We supply parts to makers of small switching transformers for chargers, lamp drivers and low-power supplies. We need a magnetic core that closes round their ready-wound EF25 bobbins.

1. It must fit the existing bobbin. This has a 7.7 mm square bore, is 17.2 mm long over its ends and 17.3 mm across its flanges, and is open at both ends.
2. The customers' assembly nests accept a core 24.4 to 25.7 mm long and 6.9 to 7.5 mm thick. Their clips span 24.6 to 25.6 mm over the closed core, along the bore, and press with about 20 N.
3. It must support 2 V rms per turn, sine wave, at 100 kHz, and twice that at start-up without saturating, with the core at 100 °C.
4. Inductance must be at least 1,400 nH per turn squared, measured at room temperature on 100 turns at 10 kHz and 50 mV.
5. Core loss must be no more than 0.4 W at 2 V per turn, 100 kHz and 100 °C.
6. The complete core must weigh no more than 17 g, because the bobbin's solder pins carry it.
7. It works in indoor air, with core temperatures from -25 to 100 °C.
8. Operators take parts from trays and close them without sorting or matching.
9. Edges must not cut the insulating tape, and must survive tray handling without chipping.
10. Volume is 5 million complete cores a year. This is a cheap commodity part and cost matters a great deal.

The customer supplies the bobbin, winding, tape, clips and glue. Processes and suppliers are open.

**Design reasoning**

**What the winding asks of the core**

The voltage per turn fixes the flux. For a sine wave, peak flux = 2 / (4.44 x 100,000) = 4.5 microwebers, and 9 at start-up. The bore limits the section that carries it. A 7.2 mm square leg has 51.8 mm², so the working flux density is 4.5 / 51.8 = 87 mT and the start-up peak is 174 mT.

The inductance floor narrows the material. Inductance per turn squared is the magnetic constant times area, divided by path length over permeability plus any air gap. With 52 mm² and a path near 58 mm, pressed iron powder of permeability 75 gives only about 85 nH. Steel strip would have to be extremely thin to limit eddy currents at 100 kHz, which is no basis for a cheap part. I choose a manganese-zinc power ferrite with an initial permeability of 2,500. It saturates at no less than about 310 mT at 100 °C, and its Curie point is above 200 °C.

**Closing the loop round a finished bobbin**

The coil is already wound, so the loop must open. I consider three layouts.

A pair of U shapes carries the whole flux in each back. With slots 8.95 mm deep for the bobbin, the 25.6 mm clip limit leaves 12.8 - 8.95 = 3.85 mm for the back, and start-up would drive it to 9 / (3.85 x 7.2) = 0.32 T, past saturation. Backs as thick as the 7.2 mm leg would make the closed pair 32.3 mm high and about 18.7 g.

One long E closed by a flat bar has the same magnetic circuit and goes in from one side. Its legs would be 17.9 mm long, so a sideways knock at the tip bends the root twice as hard as on an 8.95 mm leg. It also needs two dies and two stocks of parts.

Two equal E halves win. The flux splits at each back, so the backs and outer legs need only half the centre leg's section. One die design serves both halves, and any half pairs with any other.

**Sizes between the bobbin and the nest**

Fired ferrite varies by 1 to 2% in size, so I place the as-fired sizes where that scatter does no harm. The centre leg is 7.2 mm wide and 7.2 mm thick. At 2% large it is 7.34 mm, still free in the 7.7 mm bore. A 7.5 mm leg could fire to 7.65 mm and leave 0.05 mm in total, which is too little for quick assembly.

The outer legs stand 17.9 mm apart. At 2% small that is 17.54 mm, which clears the 17.3 mm flanges. The slots are 8.95 mm deep, so the closed pair gives the 17.2 mm bobbin 17.9 mm of length.

The overall length is 25.05 mm, the middle of the nest's range. This leaves outer legs of 3.575 mm, almost exactly half the centre leg. The back is 3.7 mm, so even 2% thin it is 3.63 mm and still more than half the leg's width. Each half is then 12.65 mm high and the closed pair 25.3 mm.

The path, taken along the middle of the sections, is 17.9 in the centre leg, 17.9 in an outer leg, 10.7 in the backs and about 11.4 round four corners: 57.9 mm.

**The joint decides the inductance**

At a permeability of 2,500 the whole ferrite path counts as only 57.9 / 2,500 = 0.023 mm of air. A few micrometres at the joint therefore matter. If the ends were left as fired, with 0.05 mm open at the centre joint, inductance would fall to about 730 nH.

So I grind all three leg ends in one pass, to one plane, with a roughness of Ra 0.8. The outer ends must lie within 0.003 mm of the centre one. I estimate that 5 micrometres remain at each joint between good faces. Allowing for the edge breaks, which reduce the contact faces, this gives about 1,900 nH. Two halves at their worst leave 0.006 mm more at one joint, and the result is about 1,570 nH. The faces stay bare, since any coating would act as a gap.

The leg ends carry 0.3 mm of grinding stock as fired. Two per cent of 12.95 mm is 0.26 mm, so a lot that fires short still cleans up at 12.65 mm.

**Pressing ten million halves a year**

Each half is dry-pressed from powder, lying flat, then fired, tumbled and ground. Pressed this way, the E has one thickness throughout, so the powder fills and compacts evenly. Pressed along the legs, it would need very different fill depths over the legs and the slots, and could crack where they meet. Milling the slots from fired blocks would waste material and grinding time on a commodity part.

The die is made 15 to 20% oversize for firing shrinkage. The outline needs no draft and has no undercut along the pressing axis. The slot roots and the outer corners of the back have 0.3 mm radii against cracks. The leg ends' corners have chamfers against chips, and these must outlast the grinding. A lot that fires 2% long can lose 12.95 x 1.02 - 12.5 = 0.71 mm of leg, and a 45° chamfer of 0.5 mm would go with it. I make them 1 mm long and 0.2 mm wide as fired, so steep that they never take more than 0.2 mm from a side of a contact face. After grinding, 0.7 x 0.14 mm is left at nominal size, and 0.3 x 0.06 mm in the long lot.

Round both pressed faces runs a bevel 0.1 mm deep, at 30° to the face. It stops at a flat land 0.1 mm wide, because a bevel run right out to the side would give the punch a feather edge that breaks. The land leaves a small square corner at the side wall, and tumbling takes the flash off it. At the leg ends, land and bevel together reach 0.1 + 0.1 / tan 30° = 0.27 mm in, less than the 0.3 mm of stock. At nominal size grinding therefore takes them off and leaves those edges square, though the model still shows a bevel there.

**Clip force**

The clip's 20 N is harmless when all three legs touch. The worse case is a centre joint slightly open, with the clip pressing on the middle of the back. Each outer leg then carries 10 N, 7.14 mm from the edge of the centre leg. The bending stress in the back is 10 x 7.14 / (7.2 x 3.7² / 6) = 4.3 MPa, or 5.7 MPa in the thinnest back allowed, 3.3 mm by 6.9 mm. The root radius may double that locally, which still leaves room below the tens of MPa that dense ferrite bears in bending.

**Delivery and assembly**

Nothing is bought in except the raw materials for the powder. The halves are checked for chips, cracks, flatness, weight and inductance, then shipped loose in trays. The customer wipes the ground faces, pushes one half into each end of the wound bobbin, rubs the faces together, lines up the outer legs, clips or tapes the pair, glues it and tests it.

**Check against the brief**

1. Bobbin: met at nominal sizes. At the limits of size the centre leg is 7.5 mm, the outer legs are 17.5 mm apart and the closed slots are 17.4 mm long. Each leaves 0.2 mm. If these limits meet in one narrow slot, a sharp-edged bobbin could touch the root radii and hold the joint open, so that case is to be tested. If it touches, the root radii must be made smaller.
2. Nest and clip: met, once the halves are lined up. Length is 24.4 to 25.7 mm, thickness 6.9 to 7.5 mm and closed height 25.0 to 25.6 mm. The clip load is covered above.
3. Voltage and saturation: met by calculation only with the outer legs lined up and their joints alike. The worst place is the end of the thinnest outer leg the tolerances allow, about 2.6 x 6.7 mm after its edge breaks. Half the start-up flux there gives 4.5 / 17.4 = 0.26 T, against 0.31 T. If one outer joint stands further open than the other, the closed leg carries more than half and the margin shrinks, so the split with one joint 0.006 mm wider must be worked out, and such pairs are to be tested.
4. Inductance: to be tested. I expect 1,900 nH, and 1,570 nH with the worst leg ends. If the leg ends were held only to 0.004 mm, a powder lot of permeability 2,200 combined with the worst ends would give about 1,390 nH, just under the floor. The limit is therefore 0.003 mm, though it costs grinding time: 1,390 nH equals 0.047 mm of air in all, and 0.002 mm less gives 1,390 x 0.047 / 0.045 = 1,450 nH. In the thinnest core allowed that falls to 1,450 x 6.9 / 7.2 = 1,390 nH, a miss. The powder must therefore be held above a permeability of 2,200, by a margin still to be worked out, and lots still need an inductance check.
5. Loss: to be tested. The grade's limit for this pair is 0.32 W at 100 mT, above the working 87 mT.
6. Mass: to be tested by weighing lots. Nominal sizes give 2 x 1,585 mm³ x 4.8 g/cm³ = 15.2 g, but every size at its heaviest limit at once would give about 17.3 g, over the 17 g allowed. So no half may weigh more than 8.5 g, and no pair of such halves exceeds 17 g. A lot 2% large all round still passes, at 15.2 x 1.02³ = 16.1 g a pair.
7. Temperature: the hot end is met by the grade, which saturates no lower than about 310 mT at 100 °C and has its Curie point above 200 °C. Indoor air is met too, as ferrite is an oxide and does not rust. Behaviour at -25 °C is to be tested.
8. No matching: met for fit, since all halves are alike. Inductance with any pairing rests on item 4.
9. Edges: to be tested with the customer's tape and trays.
10. Volume and cost: one die design, one pressing and one grinding pass are meant for 5 million pairs a year. Cost is not yet worked out, nor is the number of presses and grinders; both must be known before release.

There are three weak spots, which stay open. The bore's 0.5 mm of play lets the halves sit out of line, so the operator must line up the outer legs; the customers are to be asked whether their nests allow this. The steep leg-end chamfers blunt the ground edges at the sides of the legs only a little, and least in a lot that fires long, and the ground edges along the pressed faces are left square, so the tape and tray tests must include halves from such a lot. If they cut or chip, the edges must be blunted after grinding. And bare ferrite conducts weakly, so all insulation has to come from the bobbin and tape, which the customers have yet to confirm.

design.py (build123d, millimetres) builds the pieces and their assembly, and ends with product, the parts list, where each made piece names the folder of its shop programs. Its other words: bodies: what moves as one, the first standing still; joints: a tree, each at 0 in the pose drawn; after: joints that move first; holds_by: the pair that keeps a setting, or hand, or load; loose: taken away before the rest moves; order: each copy with the way it comes from, and how far; show: about six seconds of the product at work; part_of: the larger machine; yearly: how many are made in a year; spec: the ratings, loads, sizes and flows of such a product; turn: leaves its place by turning; tolerances: datums, sizes and fits that matter, by piece.

FILE: design.py
from build123d import *

# A, C, E and F stay as fired, and keep within their limits when a lot shrinks 2% more or less.
LENGTH = 25.05  # A, 24.4 to 25.7
HEIGHT = 12.65  # B, 12.3 to 12.8: from the back to the ground leg ends; legs no longer than the standard's
THICKNESS = 7.2  # C, 6.9 to 7.5: passes the bore of an EF25 bobbin
SLOT_DEPTH = 8.95  # D, 8.7 to 9.2: two of them take the length of an EF25 bobbin
SPAN = 17.9  # E, 17.5 to 18.3: clears the flanges of an EF25 bobbin
CENTRE_LEG = 7.2  # F, 7.0 to 7.5: passes the bore of an EF25 bobbin
CORNER_R = 0.3  # slot roots and corners of the back, against cracks
CHAMFER = 0.2  # width as fired, at the corners of the leg ends, against chips
CHAMFER_REACH = 1.0  # down the legs as fired: grinding takes up to 0.71 from a lot that fires 2% long
BEVEL_DEPTH = 0.1  # round both pressed faces, against chips
BEVEL_ANGLE = 30  # to the pressed face
LAND = 0.1  # a flat between bevel and side, so that the punches have no feather edge
GRIND_STOCK = 0.3  # on the leg ends as fired
APART = 11.9

BACK = HEIGHT - SLOT_DEPTH
SLOT_WIDTH = (SPAN - CENTRE_LEG) / 2
SLOT_PITCH = CENTRE_LEG + SLOT_WIDTH
LEG_PITCH = (LENGTH + SPAN) / 4
MID_LEG = BACK + SLOT_DEPTH / 2
MID_Z = THICKNESS / 2
STANDS_AT = HEIGHT + APART
CLOSED = 2 * HEIGHT - STANDS_AT
MATERIAL = "ceramic ferrite MnZn"  # an uncoated power grade of initial permeability 2500


def make_core_half():
    """An E that lies flat as it is pressed, its back on y = 0 and its legs toward +y."""
    upward = (Align.CENTER, Align.MIN)
    downward = (Align.CENTER, Align.MAX)
    middle = Plane.XY.offset(MID_Z)
    with BuildPart() as half:
        with BuildSketch(middle) as outline:
            Rectangle(LENGTH, HEIGHT, align=upward)
            with Locations((0, BACK)), GridLocations(SLOT_PITCH, 0, 2, 1):
                Rectangle(SLOT_WIDTH, SLOT_DEPTH, align=upward, mode=Mode.SUBTRACT)
            back_corners, slot_roots, _ = outline.vertices().group_by(Axis.Y)
            fillet(back_corners + slot_roots, CORNER_R)
            # The chamfers start at the leg ends as fired, and grinding takes their widest part
            with Locations(*[(x / 2, HEIGHT + GRIND_STOCK) for w in (LENGTH, SPAN, CENTRE_LEG) for x in (-w, w)]):
                Polygon((0, -CHAMFER_REACH), (CHAMFER, 0), (-CHAMFER, 0), align=downward, mode=Mode.SUBTRACT)
        extrude(amount=MID_Z - BEVEL_DEPTH)
        with BuildSketch(Plane.XY.offset(THICKNESS - BEVEL_DEPTH)):  # the pressed face rises inside the land
            add(outline.sketch_local)
            offset(amount=-LAND, kind=Kind.INTERSECTION)
        extrude(amount=BEVEL_DEPTH, taper=90 - BEVEL_ANGLE)
        mirror(about=middle)
    return half.part


if __name__ == "__main__":
    core_half = make_core_half()
    assembly = Compound(children=[
        Location((0, 0, 0)) * core_half,  # Core half-1
        Location((0, STANDS_AT + THICKNESS, 0), (90, 0, 0)) * core_half,  # Core half-2
    ])

product = {
    "name": "EF25 ferrite core pair",
    "yearly": 5000000,
    "part_of": "switching transformer",
    "pieces": {"Core half": {"folder": "core_half", "material": MATERIAL, "finish": "#45464c ceramic"}},
    "bodies": {"lying half": ["Core half-1"], "standing half": ["Core half-2"]},
    "joints": [{"name": "close", "type": "turn-slide", "on": "lying half", "moves": "standing half", "loose": True,
                "at": [0, STANDS_AT, 0], "axis": [0, 1, 0], "about": [1, 0, 0],
                "range": {"slide": [0, HEIGHT], "turn": [0, 90]}, "after": {"close.slide": HEIGHT}, "holds_by": "hand"}],
    "show": [
        {"move": {"close.slide": HEIGHT}, "seconds": 1.5},
        {"move": {"close.turn": 90}, "seconds": 1.5},
        {"move": {"close.slide": CLOSED}, "seconds": 2},
    ],
    "order": [
        {"put": ["Core half-1"]},
        {"put": ["Core half-2"], "from": [0, 0, 1], "travel": HEIGHT},
    ],
    "spec": {
        "size": [LENGTH, STANDS_AT + THICKNESS, HEIGHT],
        "grams": 15.2,  # the pair at nominal sizes; no half may weigh more than 8.5
        "hz": 100000,
        "al_nh": 1900,  # inductance a turn squared of the closed, ungapped pair, at 10 kHz and 50 mV on 100 turns
        "al_within_percent": 25,
        "watts_lost": 0.32,  # the grade's limit for the pair, at 100 mT and 100 C
        "cooling": "AN",
        "celsius": [-25, 100],
        "mates": [["Core half-1", "EF core 25"], ["Core half-2", "EF core 25"]],  # legs and slots, to an EF25 bobbin
    },
    "tolerances": {"Core half": {
        # The ground end of the centre leg, a pressed face, and a side of the centre leg
        "datums": [[0, HEIGHT, MID_Z], [0, MID_LEG, 0], [-CENTRE_LEG / 2, MID_LEG, MID_Z]],
        "features": [
            # The leg ends lie in the first datum's plane: any two halves close within 0.006 and keep AL in its limits
            *[{"at": [x, HEIGHT, MID_Z], "place": 0.003, "ra": 0.8} for x in (-LEG_PITCH, 0, LEG_PITCH)],
            *[{"at": [x / 2, MID_LEG, MID_Z], "place": 0.325} for x in (-LENGTH, LENGTH)],  # size A
            {"at": [0, 0, MID_Z], "place": 0.15},  # size B
            {"at": [0, MID_LEG, THICKNESS], "place": 0.3},  # size C
            *[{"at": [x / 2, BACK, MID_Z], "place": 0.25} for x in (-SLOT_PITCH, SLOT_PITCH)],  # size D
            *[{"at": [x / 2, MID_LEG, MID_Z], "place": band} for x, band in ((-SPAN, 0.15), (SPAN, 0.25))],  # size E
            {"at": [CENTRE_LEG / 2, MID_LEG, MID_Z], "place": 0.2},  # size F
        ],
    }},
}
